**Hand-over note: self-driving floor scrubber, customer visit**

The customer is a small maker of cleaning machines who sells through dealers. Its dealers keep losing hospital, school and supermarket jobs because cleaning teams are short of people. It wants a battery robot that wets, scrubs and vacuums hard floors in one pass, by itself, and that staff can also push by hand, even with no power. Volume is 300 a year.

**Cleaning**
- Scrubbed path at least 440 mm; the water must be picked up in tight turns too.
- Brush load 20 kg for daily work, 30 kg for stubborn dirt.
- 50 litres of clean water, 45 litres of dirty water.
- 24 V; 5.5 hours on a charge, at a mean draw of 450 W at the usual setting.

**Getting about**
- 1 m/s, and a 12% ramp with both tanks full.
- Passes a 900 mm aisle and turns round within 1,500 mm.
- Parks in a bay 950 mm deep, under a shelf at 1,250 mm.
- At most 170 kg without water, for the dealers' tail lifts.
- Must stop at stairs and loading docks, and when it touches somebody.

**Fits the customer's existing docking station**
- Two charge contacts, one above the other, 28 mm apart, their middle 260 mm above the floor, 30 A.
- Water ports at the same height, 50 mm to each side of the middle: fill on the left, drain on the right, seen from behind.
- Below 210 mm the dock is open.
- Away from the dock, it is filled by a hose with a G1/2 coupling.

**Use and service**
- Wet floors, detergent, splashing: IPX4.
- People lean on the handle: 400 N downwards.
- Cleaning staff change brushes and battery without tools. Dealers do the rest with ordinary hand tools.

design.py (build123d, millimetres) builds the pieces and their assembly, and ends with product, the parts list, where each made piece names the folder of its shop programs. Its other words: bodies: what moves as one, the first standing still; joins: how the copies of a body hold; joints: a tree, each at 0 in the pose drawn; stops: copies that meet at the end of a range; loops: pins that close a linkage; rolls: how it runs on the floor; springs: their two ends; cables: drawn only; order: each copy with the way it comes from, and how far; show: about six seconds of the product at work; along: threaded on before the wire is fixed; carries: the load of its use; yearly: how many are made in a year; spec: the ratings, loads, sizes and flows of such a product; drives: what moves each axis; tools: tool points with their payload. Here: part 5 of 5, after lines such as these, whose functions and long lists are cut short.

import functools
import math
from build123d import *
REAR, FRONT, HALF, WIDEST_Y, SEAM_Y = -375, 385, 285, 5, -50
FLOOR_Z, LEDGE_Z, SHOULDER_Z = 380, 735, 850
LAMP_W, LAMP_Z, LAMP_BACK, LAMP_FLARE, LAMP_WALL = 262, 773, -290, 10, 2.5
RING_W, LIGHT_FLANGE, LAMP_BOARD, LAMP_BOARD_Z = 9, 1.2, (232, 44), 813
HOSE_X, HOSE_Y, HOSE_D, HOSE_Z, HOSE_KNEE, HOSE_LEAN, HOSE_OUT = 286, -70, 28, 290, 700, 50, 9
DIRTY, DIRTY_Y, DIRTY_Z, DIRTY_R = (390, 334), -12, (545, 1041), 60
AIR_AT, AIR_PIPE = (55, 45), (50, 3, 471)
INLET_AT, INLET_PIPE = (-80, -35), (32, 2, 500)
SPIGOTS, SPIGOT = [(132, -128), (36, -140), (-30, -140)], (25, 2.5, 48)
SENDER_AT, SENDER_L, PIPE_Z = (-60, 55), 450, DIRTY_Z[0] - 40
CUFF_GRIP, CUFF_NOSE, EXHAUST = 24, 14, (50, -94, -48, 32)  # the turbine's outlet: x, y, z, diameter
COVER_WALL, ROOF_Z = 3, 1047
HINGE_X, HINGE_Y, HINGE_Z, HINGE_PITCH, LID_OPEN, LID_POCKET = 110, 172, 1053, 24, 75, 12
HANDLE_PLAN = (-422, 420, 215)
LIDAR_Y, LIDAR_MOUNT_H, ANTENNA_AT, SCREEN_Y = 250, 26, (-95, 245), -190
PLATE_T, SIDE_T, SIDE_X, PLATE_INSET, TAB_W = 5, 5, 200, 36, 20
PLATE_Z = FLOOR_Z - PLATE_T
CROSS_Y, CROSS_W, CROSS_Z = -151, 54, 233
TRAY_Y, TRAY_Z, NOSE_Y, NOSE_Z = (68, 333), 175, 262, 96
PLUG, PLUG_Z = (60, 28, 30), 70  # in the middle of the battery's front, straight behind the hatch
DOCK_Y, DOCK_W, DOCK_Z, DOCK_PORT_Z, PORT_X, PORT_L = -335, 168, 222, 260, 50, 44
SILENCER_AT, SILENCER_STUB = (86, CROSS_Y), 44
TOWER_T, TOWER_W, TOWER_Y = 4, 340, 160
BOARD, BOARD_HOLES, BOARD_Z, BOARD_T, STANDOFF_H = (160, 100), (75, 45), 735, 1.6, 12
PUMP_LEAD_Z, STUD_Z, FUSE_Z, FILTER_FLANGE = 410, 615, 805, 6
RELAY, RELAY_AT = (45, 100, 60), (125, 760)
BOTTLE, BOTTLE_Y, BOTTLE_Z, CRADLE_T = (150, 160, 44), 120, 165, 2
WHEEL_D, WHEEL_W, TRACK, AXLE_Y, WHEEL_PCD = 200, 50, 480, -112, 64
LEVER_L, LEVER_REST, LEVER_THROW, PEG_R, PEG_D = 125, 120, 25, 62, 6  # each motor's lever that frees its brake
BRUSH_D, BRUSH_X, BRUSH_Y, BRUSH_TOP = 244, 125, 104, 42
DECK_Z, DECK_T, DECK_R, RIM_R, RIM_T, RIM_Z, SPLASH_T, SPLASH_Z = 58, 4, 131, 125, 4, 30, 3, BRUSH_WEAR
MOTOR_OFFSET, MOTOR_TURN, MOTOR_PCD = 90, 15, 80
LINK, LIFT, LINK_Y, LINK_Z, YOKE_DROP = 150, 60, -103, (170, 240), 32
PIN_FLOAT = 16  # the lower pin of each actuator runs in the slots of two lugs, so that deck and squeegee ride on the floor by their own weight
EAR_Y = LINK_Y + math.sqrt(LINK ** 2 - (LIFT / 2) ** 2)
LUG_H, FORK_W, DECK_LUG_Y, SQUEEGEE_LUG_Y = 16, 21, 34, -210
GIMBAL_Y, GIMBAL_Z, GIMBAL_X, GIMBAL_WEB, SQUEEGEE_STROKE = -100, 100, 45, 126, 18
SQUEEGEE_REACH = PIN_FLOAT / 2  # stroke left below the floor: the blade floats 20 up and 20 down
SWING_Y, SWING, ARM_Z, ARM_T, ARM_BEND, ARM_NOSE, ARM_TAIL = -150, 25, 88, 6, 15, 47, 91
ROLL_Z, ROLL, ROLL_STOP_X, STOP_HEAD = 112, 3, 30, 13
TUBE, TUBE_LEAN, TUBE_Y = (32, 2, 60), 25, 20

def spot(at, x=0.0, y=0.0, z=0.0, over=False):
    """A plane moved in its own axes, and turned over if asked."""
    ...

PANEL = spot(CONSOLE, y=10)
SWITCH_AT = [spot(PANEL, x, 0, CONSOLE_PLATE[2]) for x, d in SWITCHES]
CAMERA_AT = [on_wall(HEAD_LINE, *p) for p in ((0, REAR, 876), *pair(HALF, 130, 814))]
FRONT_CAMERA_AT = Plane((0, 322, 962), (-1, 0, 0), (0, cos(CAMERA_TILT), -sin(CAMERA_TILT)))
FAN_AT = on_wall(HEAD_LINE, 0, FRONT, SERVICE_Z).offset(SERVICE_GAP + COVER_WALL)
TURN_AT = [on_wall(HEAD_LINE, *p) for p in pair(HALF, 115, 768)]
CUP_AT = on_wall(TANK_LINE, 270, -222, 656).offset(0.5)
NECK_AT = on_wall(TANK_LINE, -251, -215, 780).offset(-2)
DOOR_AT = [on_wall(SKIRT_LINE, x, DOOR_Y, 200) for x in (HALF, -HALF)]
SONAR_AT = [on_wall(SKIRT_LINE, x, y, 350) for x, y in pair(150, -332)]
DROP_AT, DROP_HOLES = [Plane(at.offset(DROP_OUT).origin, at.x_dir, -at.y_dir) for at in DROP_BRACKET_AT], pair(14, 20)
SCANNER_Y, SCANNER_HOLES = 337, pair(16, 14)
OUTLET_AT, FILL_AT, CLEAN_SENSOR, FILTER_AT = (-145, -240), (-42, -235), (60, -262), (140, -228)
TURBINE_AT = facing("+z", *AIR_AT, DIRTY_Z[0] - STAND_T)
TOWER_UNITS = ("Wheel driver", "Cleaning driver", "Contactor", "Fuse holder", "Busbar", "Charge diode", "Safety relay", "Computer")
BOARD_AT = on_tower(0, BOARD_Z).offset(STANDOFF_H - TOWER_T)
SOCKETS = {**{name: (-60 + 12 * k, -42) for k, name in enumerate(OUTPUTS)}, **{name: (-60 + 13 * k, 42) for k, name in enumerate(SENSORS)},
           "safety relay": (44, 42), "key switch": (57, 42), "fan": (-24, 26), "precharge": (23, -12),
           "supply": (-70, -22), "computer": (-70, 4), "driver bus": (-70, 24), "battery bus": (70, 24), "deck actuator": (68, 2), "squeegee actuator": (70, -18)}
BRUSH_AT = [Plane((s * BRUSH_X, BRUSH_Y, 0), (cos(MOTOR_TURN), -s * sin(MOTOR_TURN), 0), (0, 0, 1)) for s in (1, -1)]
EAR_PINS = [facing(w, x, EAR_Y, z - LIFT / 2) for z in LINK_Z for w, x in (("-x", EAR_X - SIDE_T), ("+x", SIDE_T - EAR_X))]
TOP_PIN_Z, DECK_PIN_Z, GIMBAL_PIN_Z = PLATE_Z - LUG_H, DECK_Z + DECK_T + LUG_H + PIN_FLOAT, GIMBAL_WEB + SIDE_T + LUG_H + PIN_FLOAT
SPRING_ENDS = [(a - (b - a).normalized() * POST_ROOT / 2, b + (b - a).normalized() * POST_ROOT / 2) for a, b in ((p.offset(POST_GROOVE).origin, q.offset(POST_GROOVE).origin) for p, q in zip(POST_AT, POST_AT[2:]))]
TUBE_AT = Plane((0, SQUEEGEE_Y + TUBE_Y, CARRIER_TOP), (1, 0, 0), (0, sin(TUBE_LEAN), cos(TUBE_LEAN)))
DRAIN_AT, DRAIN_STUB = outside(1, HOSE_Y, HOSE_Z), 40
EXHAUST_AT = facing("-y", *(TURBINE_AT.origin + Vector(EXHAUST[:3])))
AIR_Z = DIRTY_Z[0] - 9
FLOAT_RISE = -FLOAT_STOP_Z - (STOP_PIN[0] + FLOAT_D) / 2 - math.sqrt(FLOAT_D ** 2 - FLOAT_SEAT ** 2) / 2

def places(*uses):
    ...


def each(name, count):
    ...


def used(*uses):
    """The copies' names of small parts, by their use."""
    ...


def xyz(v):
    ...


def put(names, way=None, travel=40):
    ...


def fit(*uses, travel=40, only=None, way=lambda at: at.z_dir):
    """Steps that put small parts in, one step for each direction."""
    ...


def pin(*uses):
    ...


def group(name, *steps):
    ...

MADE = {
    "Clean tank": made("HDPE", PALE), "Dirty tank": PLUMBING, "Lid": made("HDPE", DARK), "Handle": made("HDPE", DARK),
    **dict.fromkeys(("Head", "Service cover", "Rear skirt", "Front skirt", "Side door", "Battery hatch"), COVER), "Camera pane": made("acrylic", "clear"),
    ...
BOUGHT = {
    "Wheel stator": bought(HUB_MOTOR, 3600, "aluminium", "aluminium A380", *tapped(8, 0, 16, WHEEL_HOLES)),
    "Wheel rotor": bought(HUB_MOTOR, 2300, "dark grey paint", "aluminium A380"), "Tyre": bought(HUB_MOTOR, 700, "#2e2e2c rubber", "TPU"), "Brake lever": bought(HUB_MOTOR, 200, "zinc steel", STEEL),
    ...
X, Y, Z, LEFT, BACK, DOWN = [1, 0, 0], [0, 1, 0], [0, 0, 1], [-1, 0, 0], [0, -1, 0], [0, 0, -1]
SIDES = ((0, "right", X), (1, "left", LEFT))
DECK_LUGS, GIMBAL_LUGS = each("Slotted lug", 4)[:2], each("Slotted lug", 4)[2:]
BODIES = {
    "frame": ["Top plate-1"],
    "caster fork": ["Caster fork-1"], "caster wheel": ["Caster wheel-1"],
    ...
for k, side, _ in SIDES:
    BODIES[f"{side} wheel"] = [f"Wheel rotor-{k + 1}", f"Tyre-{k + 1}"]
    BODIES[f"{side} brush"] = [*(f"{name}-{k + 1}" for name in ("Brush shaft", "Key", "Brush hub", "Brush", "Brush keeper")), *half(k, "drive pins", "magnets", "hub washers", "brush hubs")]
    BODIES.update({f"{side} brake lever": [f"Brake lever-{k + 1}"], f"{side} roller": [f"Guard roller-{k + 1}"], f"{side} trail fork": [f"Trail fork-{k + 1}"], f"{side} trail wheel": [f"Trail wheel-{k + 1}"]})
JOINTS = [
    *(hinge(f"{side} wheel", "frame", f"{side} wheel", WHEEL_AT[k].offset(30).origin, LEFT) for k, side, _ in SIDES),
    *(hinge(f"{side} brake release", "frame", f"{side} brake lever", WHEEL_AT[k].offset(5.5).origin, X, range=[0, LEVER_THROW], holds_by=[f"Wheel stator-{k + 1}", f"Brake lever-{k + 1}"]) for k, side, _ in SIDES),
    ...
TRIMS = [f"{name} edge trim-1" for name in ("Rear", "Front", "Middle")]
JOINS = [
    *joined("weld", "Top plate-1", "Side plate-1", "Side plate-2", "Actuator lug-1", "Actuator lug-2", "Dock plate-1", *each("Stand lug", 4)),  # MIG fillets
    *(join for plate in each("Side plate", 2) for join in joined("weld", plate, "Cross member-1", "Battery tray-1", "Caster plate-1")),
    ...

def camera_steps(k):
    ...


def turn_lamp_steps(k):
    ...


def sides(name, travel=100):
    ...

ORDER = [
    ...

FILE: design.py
    put("@deck", DOWN, 300), *({"put": [name], "path": [xyz(at.z_dir * 21), *([[0, 90, 0], [0, 0, -18], xyz(at.z_dir * -150)] if k < 2 else [[0, 0, 70]])]} for k, (name, at) in enumerate(zip(used("ear pins"), EAR_PINS))), *pin("ear pins")[2:], *pin("deck fork pin"),
    # Squeegee mount
    group("squeegee bracket", put("Squeegee bracket-1"), put("Pivot hub-2", BACK, 50), *fit("roll bushes")),
    group("swing arm", put("Swing arm-1"), put("Pivot hub-1", Z, 50), *fit("swing bushes"), *fit("roll stops"), *fit("roll stop nuts", travel=20), put("@squeegee bracket", BACK, 80), put("Pivot pin-1", BACK, 70), *fit("roll pin", travel=80), *fit("roll nut", travel=30),
          put(["Spring post-3", "Spring post-4"], Z), *fit("arm posts")),
    group("gimbal", put("Gimbal-1"), put(GIMBAL_LUGS, Z), *fit("gimbal bushes"), put(["Spring post-1", "Spring post-2"], DOWN), *fit("gimbal posts"),
          put("Swing pin-1", DOWN, 70), put("@swing arm", DOWN, 80), *fit("swing washer"), *fit("swing pin", "swing nut", travel=80), *sides("Centring spring", 60)),
    put("@gimbal", DOWN, 200), *pin("gimbal pins", "gimbal fork pin"),
    # Pumps, dirty tank and turbine
    put(["Feed pump-1", "Recycling pump-1"], Z), *sides("Dosing pump"), *fit("pumps"),
    group("float", put("Float cage-1"), put("Float hood-1", Z), put("Float-1", DOWN, 90), put("Air pipe-1", DOWN, 100), *fit("float cage", "float stop", "cage nut", travel=75)),
    group("stand", put("Tank stand-1"), *fit("turbine studs", way=lambda at: Z)),
    group("dirty tank", put("Dirty tank-1"), put("@float", Z, 530), put(["Inlet pipe-1", *each("Spigot", 3)], DOWN, 520),
          *fit("dirty tank inserts", "roof inserts"), put("Level sender-1", Z, 530), *fit("sender nut"),
          put("@stand", DOWN, 80), *fit("dirty tank washers", "dirty tank"), put("Turbine gasket-1", DOWN, 240), group("turbine", put("Turbine-1"), put("Suction cuff-3", BACK)), put("@turbine", DOWN, 240), *fit("turbine"),
          put(["Suction cuff-2", *each("Drain cuff", 2), "Reducing cuff-1"], DOWN), put("Debris basket-1", Z, 160), put("Lid gasket-1", Z)),
    put("@dirty tank", Z, 60), *fit("stand washers", "stand"),
    # Electrics
    group("tower", put("Tower-1"), *fit("standoffs", way=lambda at: BACK), *fit("grommets", "lidar grommet")), put("@tower", Y, 300), *fit("tower"),
    put([f"{name}-1" for name in TOWER_UNITS], Y, 150), *fit("tower units"), put("Control board-1", Y), *fit("control board"), *({"put": [name], "in_place": "opened"} for name in TRIMS),
    # Clean tank and tail lamps
    group("tail lamps", put("Lamp housing-1"), put(["Right light-1", "Left light-1"], Y, 80), put("Tail lamp board-1", Y), *fit("tail board")),
    group("clean tank", put("Clean tank-1"), put("Fill cup-1", CUP_AT), put("Fill coupling-1", CUP_AT), put(["Filler neck-1", "Filler cap-1"], NECK_AT), put("Overflow pipe-1", DOWN, 380),
          *fit("clean tank inserts", "clip insert", "lamp inserts", "clean tank seals"),
          put(["Tank inlet-1", "Level sensor-1"], DOWN), put("@tail lamps", Z, 100), *fit("lamp washers", "lamp housing")),
    put("@clean tank", Z, 775), *fit("clean tank washers", "clean tank"), put("Tank outlet-1", DOWN),
    # Head; its leads are plugged in through the service opening, which is closed last
    group("front camera", put("Depth camera-4"), put("Camera hanger-1", -FRONT_CAMERA_AT.z_dir), *fit("cameras", only=used("cameras")[6:])), put("@front camera", DOWN), *fit("camera hanger"),
    group("lidar", put("Lidar mount-1"), put(["Lidar-1", "Lidar dome-1"], Z), *fit("lidar")),
    group("lid", put("Lid-1"), put("Deflector-1", DOWN), *fit("lid inserts"), *(put([f"Hinge base-{n}", f"Hinge leaf-{n}"], DOWN) for n in (1, 2)), *fit("lid")),
    group("head", put("Head-1"), put("Right visor-1", X), put("Left visor-1", LEFT),
          *fit("service nuts"), put(["Camera pane-1", "Service seal-1"], Y), put("Rim seal-1", DOWN),
          *(step for k in range(3) for step in camera_steps(k)), *turn_lamp_steps(0), *turn_lamp_steps(1),
          put("Console plate-1", PANEL), put(["Stop button-1", "Reset button-1", "Key switch-1"], PANEL, 60), *fit("stop nut", "switch nuts", travel=50),
          put(["Screen-1", "Antenna-1"], Z), *fit("screen", "antenna nut"),
          group("handle", put("Handle-1"), *fit("handle nuts")), put("@handle", Z, 325), put(each("Handle bracket", 2), DOWN, 325), *fit("handle", "handle washers", "handle tips")),
    put("@head", Z, 345), *fit("roof washers", "roof"), put("@lidar", Z), *fit("lidar mount"), put("@lid", Z, 90), *fit("hinges"),
    group("service cover", put("Service cover-1"), put("Fan-1", FAN_AT, 60), *fit("fan")), put("@service cover", Y, 60), *fit("service cover"),
    # Bottles, battery, covers, tools
    *sides("Bottle cradle"), *fit("cradles"), *({"put": [f"Additive bottle-{k + 1}"], "path": [[0, 0, 18], [120 * way[0], 0, 0]]} for k, _, way in SIDES),
    group("rear skirt", put("Rear skirt-1"), *(put(name, at) for name, at in zip(each("Ultrasonic sensor", 2), SONAR_AT)), *fit("sonar nuts")), put("@rear skirt", BACK, 450), *fit("rear skirt"),
    put("Hose clip-1", X), *fit("hose clip"), put("Drain hose-1", X, 100),
    group("front skirt", put("Front skirt-1"), put("Bumper-1", Y, 220)), put("@front skirt", Y, 220), *fit("front skirt"),
    put("Battery-1", Y, 340), put("Battery plug-1", Y, 60), put(each("Battery retainer", 2), Y, 80), *fit("retainers", travel=20), put("Battery hatch-1", Y, 60), *fit("hatch"),
    *(put([f"Brush-{n}", f"Brush keeper-{n}"], DOWN, 50) for n in (1, 2)), *(put(name, at) for name, at in zip(each("Side door", 2), DOOR_AT)), *fit("doors"),
    group("squeegee", put("Carrier-1"), put("Rear wall-1", DOWN), put("Front wall-1", DOWN), put("Suction tube-1", Z), put(each("Blade spacer", 2), DOWN, 50), *fit("spacer washers", "spacers", travel=50), put("Rear blade-1", DOWN, 70), put("Rear strap-1", DOWN, 70), *fit("rear strap"),
          put("Front blade-1", DOWN, 70), put("Front strap-1", DOWN, 70), *fit("front strap"), put(each("Guard roller", 2), Z), put(each("Roller sleeve", 2), Z), *fit("rollers"),
          *(put([f"Trail stem-{n}", f"Trail fork-{n}", f"Trail wheel-{n}"], DOWN, 60) for n in (1, 2)), put(each("Trail knob", 2), Z), put("Suction cuff-1", TUBE_AT)),
    put("@squeegee", BACK, 200), put(each("Squeegee knob", 2), Z, 16),
]

# ================= Cables and hoses =================
# Hoses (bore x outside): 4 x 7, 8 x 12, 13 x 18, 20 x 26, and corrugated 28 x 36; each has a cuff, or lies on a barb of its bore under a band clamp.
LOOM_Z, RISER_Y, POWER_Y, LANE_X, HEAD_LANE_X = 357, 272, 250, 184, 211


def run(d, finish, *corners):
    """A cable through corners (x, y, z) or (x, y, z, body), each bent as wide as its straights allow, to five diameters."""
    p, bodies = [Vector(*tuple(c)[:3]) for c in corners], [(*c, "frame")[3] for c in corners]
    ways = [(b - a).normalized() for a, b in zip(p, p[1:])]
    tans = [0, *(math.tan(math.radians(u.get_angle(v)) / 2) for u, v in zip(ways, ways[1:])), 0]
    room = [((b - a).length - 1) / max(s + t, 0.01) for a, b, s, t in zip(p, p[1:], tans, tans[1:])]
    through = [(bodies[0], p[0], ways[0])]
    for k in range(1, len(p) - 1):
        back = min(5 * d, room[k - 1], room[k]) * tans[k]
        through += [(bodies[k], p[k] - ways[k - 1] * back, ways[k - 1]), (bodies[k], p[k] + ways[k] * back, ways[k])]
    return {"d": d, "finish": finish, "through": [[body, xyz(at), xyz(way)] for body, at, way in [*through, (bodies[-1], p[-1], ways[-1])]]}


def socket(name, z=None):
    """Into a socket of the control board; with z, up the riser from that height."""
    end = spot(BOARD_AT, *SOCKETS[name], BOARD_T + 7).origin
    return [*([(end.X, RISER_Y, z)] if z else []), (end.X, RISER_Y if z else 228, end.Z), tuple(end)]


def driver(x, z, start=None):
    """Into a plug of a motor driver; with start, up from that height."""
    return [*([(x, POWER_Y, start)] if start else []), (x, POWER_Y, z), (x, TOWER_Y + TOWER_T + 50, z)]


def stud(x, out=38, reach=POWER_Y + 18, z=STUD_Z):
    return [(x, TOWER_Y + TOWER_T + out, z), (x, reach, z)]


def fuse(x, reach):
    return stud(x, reach=reach, z=FUSE_Z)


def relay(x, z):
    """Into a terminal of the safety relay."""
    return [(RELAY_AT[0] + x, y, RELAY_AT[1] + z) for y in (POWER_Y + 8, TOWER_Y + TOWER_T + RELAY[2])]


def computer(x, z):
    """Into a plug on the computer's front, behind the service opening."""
    return [(x, POWER_Y + 12, z), (x, COMPUTER_Y, z)]


def out_of(at, x, *depths):
    return [tuple(spot(at, x, 0, -depth).origin) for depth in depths]


def lane(side, y, z=LOOM_Z):
    return [(side * LANE_X, y, z), (side * LANE_X, 170, z)]


def round_tank(side, z):
    """Past the dirty tank, inside the head."""
    return [(side * 160, -228, z), (side * HEAD_LANE_X, -165, z), (side * HEAD_LANE_X, 180, z)]


def on(body, *points):
    return [(*p, body) for p in points]


PLUG_Y, PLUG_TOP, RED, LEAD, HOSE = TRAY_Y[1] + 11, TRAY_Z + PLATE_T + PLUG_Z + PLUG[2] / 2, "red rubber", "black rubber", "#c9ccc8 rubber"
LUG_ENDS = [tuple(spot(at, 13, 0, 16).origin) for at in places("cable lugs")]
COMPUTER_Y, CUFF_Z, BARB_Z = TOWER_Y + TOWER_T + 60, PIPE_Z - CUFF_NOSE, PLATE_Z - 20
CAN_AT = [spot(at, 0, -MOTOR_OFFSET, DECK_Z + DECK_T + 191).origin for at in BRUSH_AT]
TUBE_END = TUBE_AT.offset(TUBE[2] + CUFF_NOSE)

# Supply rails
#   24 V battery, 104 Ah -> 100 A fuse -> contactor, 150 A -> wheel driver (2 x 30 A) and cleaning driver (3 x 30 A); 16 and 10 mm2, back by the busbar
#   dock contacts, 30 A -> ideal diode, which keeps them dead away from the dock -> 40 A fuse -> battery; 10 mm2
#   24 V, 10 A fuse -> control board -> 5 A fuse -> key switch -> 3 A fuse -> computer;
#     2 A fuse -> safety relay, fan, 12 V 2 A (lamps, sonars, drop sensors), 5 V 1 A (level sensors), 3.3 V (controller)
#   24 V, 10 A fuse -> the control board's relay -> bridges; 3 A fuse -> both water pumps; 2 A fuse -> valves and dosing pumps;
#     22 ohms and a diode -> the drivers' capacitors, which so are charged before the contactor closes
#   12 V and 5 V from the computer, in the data cables: lidar, floor lidar, screen, four cameras
# Loads
#   wheel motors, 25 A peak, with their encoders, brakes and release switches: wheel driver, one hybrid cable each
#   brush motors, 25 A peak, and turbine, 21 A: cleaning driver, one cable each
#   deck and squeegee actuators, 3 A peak: the control board's two bridges; potentiometer to its analogue input
#   pumps, valves, lamps and the contactor's coil, 1 A at most: the control board's eleven switches; fan, 0.2 A: on with the key
#   CAN: battery, both drivers, computer, and the control board, which terminates it
# Stop circuit, which needs no software
#   both contacts of the stop button and both channels of the safety edge -> safety relay
#   its contacts -> the wheel driver's two safe-torque-off inputs, the cleaning driver's enable, and the coils of the contactor and of the board's relay; the brakes close
#   the reset button, in series with the contactor's mirror contact, starts it again: not if the contactor has welded
# The three leads and the feed hose to the deck have 50 of slack, for its way down to worn brushes
CABLES = [
    # Power
    run(8, RED, (-20, PLUG_Y, PLUG_TOP), (-20, PLUG_Y, 356), (-129, 258, 356), *fuse(-129, 258)[::-1]),
    run(8, LEAD, (20, PLUG_Y, PLUG_TOP), (20, PLUG_Y, 356), (107, POWER_Y + 14, 356), *stud(107, reach=POWER_Y + 14)[::-1]),
    run(8, RED, *fuse(-113, 268), *stud(-91, 72)[::-1]),
    run(6, RED, *stud(-119, 72, 260), (-120, 260, 528), driver(-122, 528)[-1]),
    run(6, RED, *stud(-119, 72, 280), (42, 280, 528), driver(42, 528)[-1]),
    run(6, LEAD, *stud(91, reach=238), (-42, 238, 528), driver(-42, 528)[-1]),
    run(6, LEAD, *stud(123, reach=POWER_Y), *driver(122, 528)),
    run(6, RED, LUG_ENDS[0], (13, -268, 274), (23, -262, 367), (23, -190, 367), (10, -165, 367), (10, -100, 367), (26, -20, 367), (27, 228, 367), *stud(27, reach=228)[::-1]),
    run(6, RED, *stud(-17, reach=246), *fuse(-81, 246)[::-1]),
    run(6, LEAD, LUG_ENDS[1], (13, -256, 246), (24, -250, 318), (20, -190, 318), (14, -120, 318), (30, -50, 348), (40, 150, 348), (128, 240, 348), (128, 240, 560), *stud(139, reach=240)[::-1]),
    run(4, RED, *fuse(-97, 236), *socket("supply")),
    run(4, LEAD, *stud(91, reach=228), *socket("supply")),
    run(3, LEAD, (-105, 200, 643), (-105, 200, 664), (-90, 228, 680), *socket("contactor")),
    run(3, RED, *socket("precharge")[::-1], (-119, 256, 690), *stud(-119, 72, 256)[::-1]),
    # Stop circuit
    *(run(d, LEAD, *out_of(at, 0, depth, depth + 20), *round_tank(1, z), (150, POWER_Y + 8, z), *relay(x, 40)) for at, d, depth, z, x in zip(SWITCH_AT, (5, 4), (46, 30), (912, 922), (-12, 12))),
    run(5, LEAD, (0, FRONT - 2, 80), (0, FRONT - 16, 80), (90, 364, 84), (90, 362, 116), (184, 316, 145), (184, 316, LOOM_Z), (133, 268, LOOM_Z), (137, POWER_Y + 8, 660), *relay(12, -40)),
    run(4, LEAD, *relay(-12, 15)[::-1], (-20, POWER_Y + 8, 790), *socket("safety relay")),
    run(4, LEAD, *relay(-12, -15)[::-1], (-60, POWER_Y + 8, 660), (-95, 210, 668), (-95, 210, 641)),
    run(5, LEAD, *relay(-12, -40)[::-1], (-82, POWER_Y + 8, 580), *driver(-82, 528)),
    run(4, LEAD, *relay(0, -40)[::-1], (100, POWER_Y + 6, 640), *driver(82, 528)),
    # Motors
    *(run(8, LEAD, (s * (SIDE_X + 8), AXLE_Y, WHEEL_D / 2), (s * 165, AXLE_Y, WHEEL_D / 2), (s * 165, AXLE_Y + 2, LOOM_Z), (s * 150, 150, LOOM_Z), *driver(x, 452, LOOM_Z)) for s, x in ((1, -42), (-1, -122))),
    *(run(7, LEAD, *on("deck", (c.X, c.Y - 45, c.Z), (c.X, c.Y - 68, c.Z), (0.7 * c.X, c.Y - 90, c.Z)), (0.65 * c.X, c.Y - 90, LOOM_Z + 4), (c.X, 130, LOOM_Z + 4), *driver(x, 452, LOOM_Z + 4)) for c, x in zip(CAN_AT, (122, 42))),
    run(7, LEAD, tuple(spot(TURBINE_AT, 35, 0, -139).origin), tuple(spot(TURBINE_AT, 68, 0, -139).origin), (AIR_AT[0] + 68, AIR_AT[1], LOOM_Z - 3), *driver(82, 452, LOOM_Z)),
    run(5, LEAD, *on("deck actuator", (-20, 10, 315), (-46, 10, 315)), (-50, 40, LOOM_Z), *socket("deck actuator", LOOM_Z)),
    run(4, LEAD, *on("squeegee actuator", (0, SQUEEGEE_LUG_Y + 18, 305), (0, SQUEEGEE_LUG_Y + 40, 305)), (-12, -130, 305), (-56, -40, LOOM_Z), (-60, 40, LOOM_Z), *socket("squeegee actuator", LOOM_Z)),
    run(3, LEAD, tuple(spot(FAN_AT, 45, -30, -40).origin), (-75, 300, 800), (-75, 272, 850), (24, 245, 800), *socket("fan")),
    # Pumps and valves
    run(4, LEAD, (-108, 140, PUMP_LEAD_Z), (-108, 226, PUMP_LEAD_Z), *socket("feed pump", PUMP_LEAD_Z)),
    run(4, LEAD, (-18, 130, PUMP_LEAD_Z), (-18, 226, PUMP_LEAD_Z), *socket("recycling pump", PUMP_LEAD_Z)),
    *(run(3, LEAD, (s * 245, -5, 259), (s * 245, -5, 310), (s * LANE_X, -5, 310), *lane(s, 30, 350), *socket(f"{side} dosing pump", 350)) for s, side in ((1, "right"), (-1, "left"))),
    *(run(3, LEAD, (s * PORT_X, DOCK_Y + 25, 312), (s * PORT_X, DOCK_Y + 25, 326), (s * 140, -290, 322), *lane(s, -262, 343), *socket(name, 346)) for s, name in ((1, "drain valve"), (-1, "fill valve"))),
    run(3, LEAD, *on("deck", (0, 146, 100), (0, 110, 100), (38, 54, 100)), (38, 54, LOOM_Z + 8), *socket("feed valve", LOOM_Z + 8)),
    # Sensors low down
    *(run(4, LEAD, *out_of(at, 0, 22, 42), *lane(s, -255), *socket(f"{side} sonar", LOOM_Z)) for at, s, side in zip(SONAR_AT, (1, -1), ("right", "left"))),
    *(run(4, LEAD, *out_of(at, 0, 36, 60), (s * 216, 236, 345), (s * 211, 304, 345), (s * 186, 304, 366), (s * 140, 280, 368), *socket(f"{side} drop sensor", 368)) for at, s, side in zip(DROP_AT, (1, -1), ("right", "left"))),
    *(run(4, LEAD, *out_of(at, 0, 36, 60), (s * 215, -205, 312), (s * 190, -190, 316), *lane(s, -150, 350), *socket(f"{side} rear drop sensor", 350)) for at, s, side in zip(DROP_AT[2:], (1, -1), ("right", "left"))),
    run(5, LEAD, (25, SCANNER_Y, 112), (90, SCANNER_Y, 112), (120, 290, 150), (176, 312, 165), (176, 314, 349), (75, 260, 349), *computer(75, 840)),
    run(3, LEAD, (*CLEAN_SENSOR, FLOOR_Z - 18), (*CLEAN_SENSOR, 344), (60, -190, 368), (60, 150, 368), *socket("clean level", 368)),
    run(3, LEAD, (*SENDER_AT, DIRTY_Z[0] - 12), (*SENDER_AT, 470), (-22, 142, 450), (-22, 142, PUMP_LEAD_Z + 2), (-22, 226, PUMP_LEAD_Z + 2), *socket("dirty level", PUMP_LEAD_Z + 2)),
    # CAN
    run(4, LEAD, (0, PLUG_Y, PLUG_TOP), (0, PLUG_Y, 354), *socket("battery bus", 354)),
    run(4, LEAD, *driver(-82, 528)[::-1], *driver(82, 528)),
    run(4, LEAD, *driver(82, 528)[::-1], (76, POWER_Y, 740), *socket("driver bus")[-2:]),
    run(5, LEAD, *socket("computer")[::-1], (50, POWER_Y + 12, 800), *computer(50, 840)),
    # Head
    run(6, LEAD, (0, LIDAR_Y, ROOF_Z + LIDAR_MOUNT_H), (0, LIDAR_Y, 985), *computer(0, 875)),
    run(3, LEAD, (*ANTENNA_AT, ROOF_Z - 14), (*ANTENNA_AT, 980), *computer(-70, 875)),
    run(4, LEAD, *out_of(FRONT_CAMERA_AT, 38, 24.5, 50), (-38, POWER_Y + 12, 960), *computer(-36, 875)),
    *(run(4, LEAD, *out_of(at, s * 36, 24.5, 42), (s * 180, 195, 850), (s * 120, POWER_Y + 12, 850), *computer(s * 78, 856)) for at, s in zip(CAMERA_AT[1:], (1, -1))),
    run(4, LEAD, *out_of(CAMERA_AT[0], 36, 24.5, 60), *round_tank(1, 900), (150, POWER_Y, 900), *computer(70, 875)),
    run(6, LEAD, (0, SCREEN_Y - 25, ROOF_Z), (0, SCREEN_Y - 25, 985), *round_tank(1, 940), (150, POWER_Y, 940), *computer(36, 875)),
    run(4, LEAD, *out_of(SWITCH_AT[2], 0, 30, 50), *round_tank(-1, 932), (-150, 240, 932), (-70, 240, 830), *socket("key switch")),
    run(3, LEAD, (0, LAMP_BACK - 18, LAMP_BOARD_Z), (0, LAMP_BACK - 6, LAMP_BOARD_Z), (0, LAMP_BACK - 6, 862), (-70, -270, 872), *round_tank(-1, 890), (-160, 228, 780), *socket("tail lamp")),
    *(run(3, LEAD, *out_of(at, 0, -4, 30), (s * 190, 200, 768), (s * 165, 238, 750), (s * 100, 236, 700), *socket(f"{side} turn lamp")) for at, s, side in zip(TURN_AT, (1, -1), ("right", "left"))),
    # Suction: squeegee -> inlet pipe -> deflector -> basket -> tank -> float seat -> air pipe -> turbine -> silencer.
    # The first hose lies in a bow behind the actuator, and stretches by a third for the squeegee's swing.
    run(36, LEAD, *on("squeegee", tuple(TUBE_END.origin), tuple(TUBE_END.offset(40).origin)), (-105, -262, 205), (-88, -196, 290), (*INLET_AT, 420), (*INLET_AT, CUFF_Z)),
    run(36, LEAD, tuple(EXHAUST_AT.offset(CUFF_NOSE).origin), tuple(EXHAUST_AT.offset(CUFF_NOSE + 34).origin), (SILENCER_AT[0], -146, 410), (*SILENCER_AT, 340), (*SILENCER_AT, CROSS_Z + SILENCER_STUB + CUFF_NOSE)),
    # Dirty water: to the drain hose, to the dock, and through the filter back to the clean tank
    run(26, LEAD, (*SPIGOTS[0], CUFF_Z), (*SPIGOTS[0], 420), (104, HOSE_Y - 8, 360), (104, HOSE_Y, HOSE_Z), (DRAIN_AT.origin.X - DRAIN_STUB - CUFF_NOSE, HOSE_Y, HOSE_Z)),
    run(26, LEAD, (*SPIGOTS[1], CUFF_Z), (*SPIGOTS[1], 350), (PORT_X, -232, DOCK_PORT_Z), (PORT_X, DOCK_Y + 60, DOCK_PORT_Z)),
    run(12, HOSE, (*SPIGOTS[2], CUFF_Z), (*SPIGOTS[2], BARB_Z), (45, -216, BARB_Z), (FILTER_AT[0] - 46, -216, BARB_Z)),
    run(12, HOSE, (FILTER_AT[0] - 46, -240, BARB_Z), (40, -240, BARB_Z), (30, -190, 338), (-8, -130, 338), (-8, -120, 406), (-8, 13, 406)),
    run(12, HOSE, (-28, 13, 406), (-28, -95, 406), (FILL_AT[0], -160, 362), (FILL_AT[0], FILL_AT[1] + 20, 362)),
    # Clean water: dock -> tank -> pump, with the additives -> valve -> nozzles. Where hoses share an end, a tee joins them
    run(18, HOSE, (-PORT_X, DOCK_Y + 60, DOCK_PORT_Z), (-PORT_X, FILL_AT[1] + 4, DOCK_PORT_Z), (*FILL_AT, 325), (*FILL_AT, FLOOR_Z - 36)),
    run(12, HOSE, (*OUTLET_AT, FLOOR_Z - 76), (*OUTLET_AT, 259), (-130, -155, 288), (-118, -150, 420), (-118, -1, 420)),
    run(12, HOSE, (-98, -1, 420), (-98, -56, 420), (-108, -60, 345), (-38, -40, 300), *on("deck", (-36, 52, 190), (-36, 56, 75), (0, 105, 75), (0, 130, 75))),
    *(run(12, HOSE, *on("deck", (0, 190, 75), (0, 226, 75), (s * 56, 226, 75), (s * 68, 180, 74), (s * (BRUSH_X - 20), 180, 74))) for s in (1, -1)),
    *(run(7, HOSE, (s * 229, BOTTLE_Y - 14, 335), (s * 219, 7, 335), (s * 219, 7, 275)) for s in (1, -1)),
    *(run(7, HOSE, (s * 219, -17, 275), (s * 219, -17, 336), (s * 176, -17, 336), (-128, -70, 336), (-126, -70, 420), (-118, -1, 420)) for s in (1, -1)),
]

product = {
    "name": "Autonomous floor scrubber",
    "yearly": 300,
    "pieces": {**{name: {"folder": name.lower().replace(" ", "_"), **piece} for name, piece in MADE.items()}, **BOUGHT},
    "bodies": BODIES,
    "joins": JOINS,
    "joints": JOINTS,
    "loops": [{"between": ["upper yoke", "deck"], "at": [0, EAR_Y, LINK_Z[1] - LIFT / 2], "axis": X},
              {"between": ["deck rod", "deck pin"], "at": [0, DECK_LUG_Y, DECK_PIN_Z], "axis": X},
              {"between": ["squeegee rod", "gimbal pin"], "at": [0, SQUEEGEE_LUG_Y, GIMBAL_PIN_Z], "axis": X}],
    "stops": [*({"joint": "squeegee swing", "at": s * SWING, "between": ["Swing arm-1", "Gimbal-1"]} for s in (1, -1)),
              *({"joint": "squeegee roll", "at": s * ROLL, "between": ["Squeegee bracket-1", used("roll stops")[0]]} for s in (1, -1)),
              {"joint": "float", "at": 0, "between": ["Float-1", *used("float stop")]}, {"joint": "float", "at": FLOAT_RISE, "between": ["Float-1", "Float cage-1"]},
              *({"joint": joint, "at": at, "between": [*used(pin_use), lug_name]} for joint, pin_use, lug_name in (("deck float.slide", "deck fork pin", DECK_LUGS[0]), ("squeegee float.slide", "gimbal fork pin", GIMBAL_LUGS[0])) for at in (0, PIN_FLOAT)),
              *({"joint": f"{side} brake release", "at": at, "between": [f"Brake lever-{k + 1}", f"Side plate-{k + 1}"]} for k, side, _ in SIDES for at in (0, LEVER_THROW)),
              {"joint": "lid", "at": LID_OPEN, "between": ["Hinge leaf-1", "Hinge base-1"]}],
    "springs": [{"copy": f"Centring spring-{k + 1}", "from": ["gimbal", xyz(a)], "to": ["swing arm", xyz(b)]} for k, (a, b) in enumerate(SPRING_ENDS)],
    "rolls": {"along": Y, "wheels": [["right wheel", "Tyre-1"], ["left wheel", "Tyre-2"], ["caster wheel", "Caster wheel-1"], ["right trail wheel", "Trail wheel-1"], ["left trail wheel", "Trail wheel-2"]]},
    "drives": [*({"joint": f"{side} wheel", "by": [f"Wheel stator-{k + 1}", f"Wheel rotor-{k + 1}"], "rated": 20, "peak": 40, "speed": 573, "brake": True} for k, side, _ in SIDES),
               *({"joint": f"{side} brush", "by": [f"Brush motor-{k + 1}", f"Brush shaft-{k + 1}"], "rated": 12, "peak": 24, "speed": 1080} for k, side, _ in SIDES),
               {"joint": "deck lift", "by": ["Deck actuator-1", "Deck actuator rod-1"], "rated": 750, "peak": 750, "speed": 15, "brake": True},
               {"joint": "squeegee lift", "by": ["Squeegee actuator-1", "Squeegee actuator rod-1"], "rated": 300, "peak": 300, "speed": 6, "brake": True}],
    "tools": [{"on": "Tank stand-1", "at": [0, DIRTY_Y, DIRTY_Z[0]], "payload_kg": 47}],
    "carries": [{"on": ["Dirty tank-1"], "newtons": 460}, {"on": ["Clean tank-1"], "newtons": 490}],  # 46.8 and 50 litres of water
    "cables": CABLES,
    "order": ORDER,
    "show": [{"move": {"deck lift": LIFT, "squeegee lift": SQUEEGEE_STROKE, "deck float.slide": 0, "squeegee float.slide": 0}, "seconds": 0.8},
             {"move": {"roll": 250}, "seconds": 0.8},
             {"light": True, "seconds": 0.3},
             {"move": {"deck lift": 0, "squeegee lift": 0, "deck float.slide": 0, "squeegee float.slide": 0, "right brush": 360, "left brush": -360}, "seconds": 1},
             {"move": {"deck lift": -PIN_FLOAT / 2, "squeegee lift": -SQUEEGEE_REACH, "deck float.slide": PIN_FLOAT / 2, "squeegee float.slide": SQUEEGEE_REACH, "right brush": 540, "left brush": -540}, "seconds": 0.2},
             {"move": {"roll": 700, "right brush": 1440, "left brush": -1440, "squeegee swing": 14}, "seconds": 1.2, "steady": True},
             {"move": {"roll": 1150, "right brush": 2520, "left brush": -2520, "squeegee swing": -14}, "seconds": 1.2, "steady": True},
             {"move": {"roll": 1300, "right brush": 2880, "left brush": -2880, "squeegee swing": 0}, "seconds": 0.6},
             {"move": {"lid": 70}, "seconds": 0.8}],
    # The mean draw at the usual setting, with the turbine at part speed: turbine 210 W, brushes at 20 kg 130, travel 45, electronics 45, pumps and valves 20.
    # With full suction and 30 kg on the brushes it is 850 W, and a charge lasts 3 hours.
    "spec": {"size": [None, 860, 1125], "grams": 150000, "volts": 24, "watts": 450, "run_hours": 5.5, "mates": [["Fill cup-1", "G1/2"]],
             "loads": [{"on": "Handle-1", "newtons": 400, "way": DOWN, "at": [0, HANDLE_PLAN[0] + 30, 970]}],
             "flows": [{"of": "air", "in": [*INLET_AT, PIPE_Z + 10], "out": [*AIR_AT, AIR_Z + 15], "open": {"float": 0}, "shut": {"float": FLOAT_RISE}, "bore": 16}]},
}
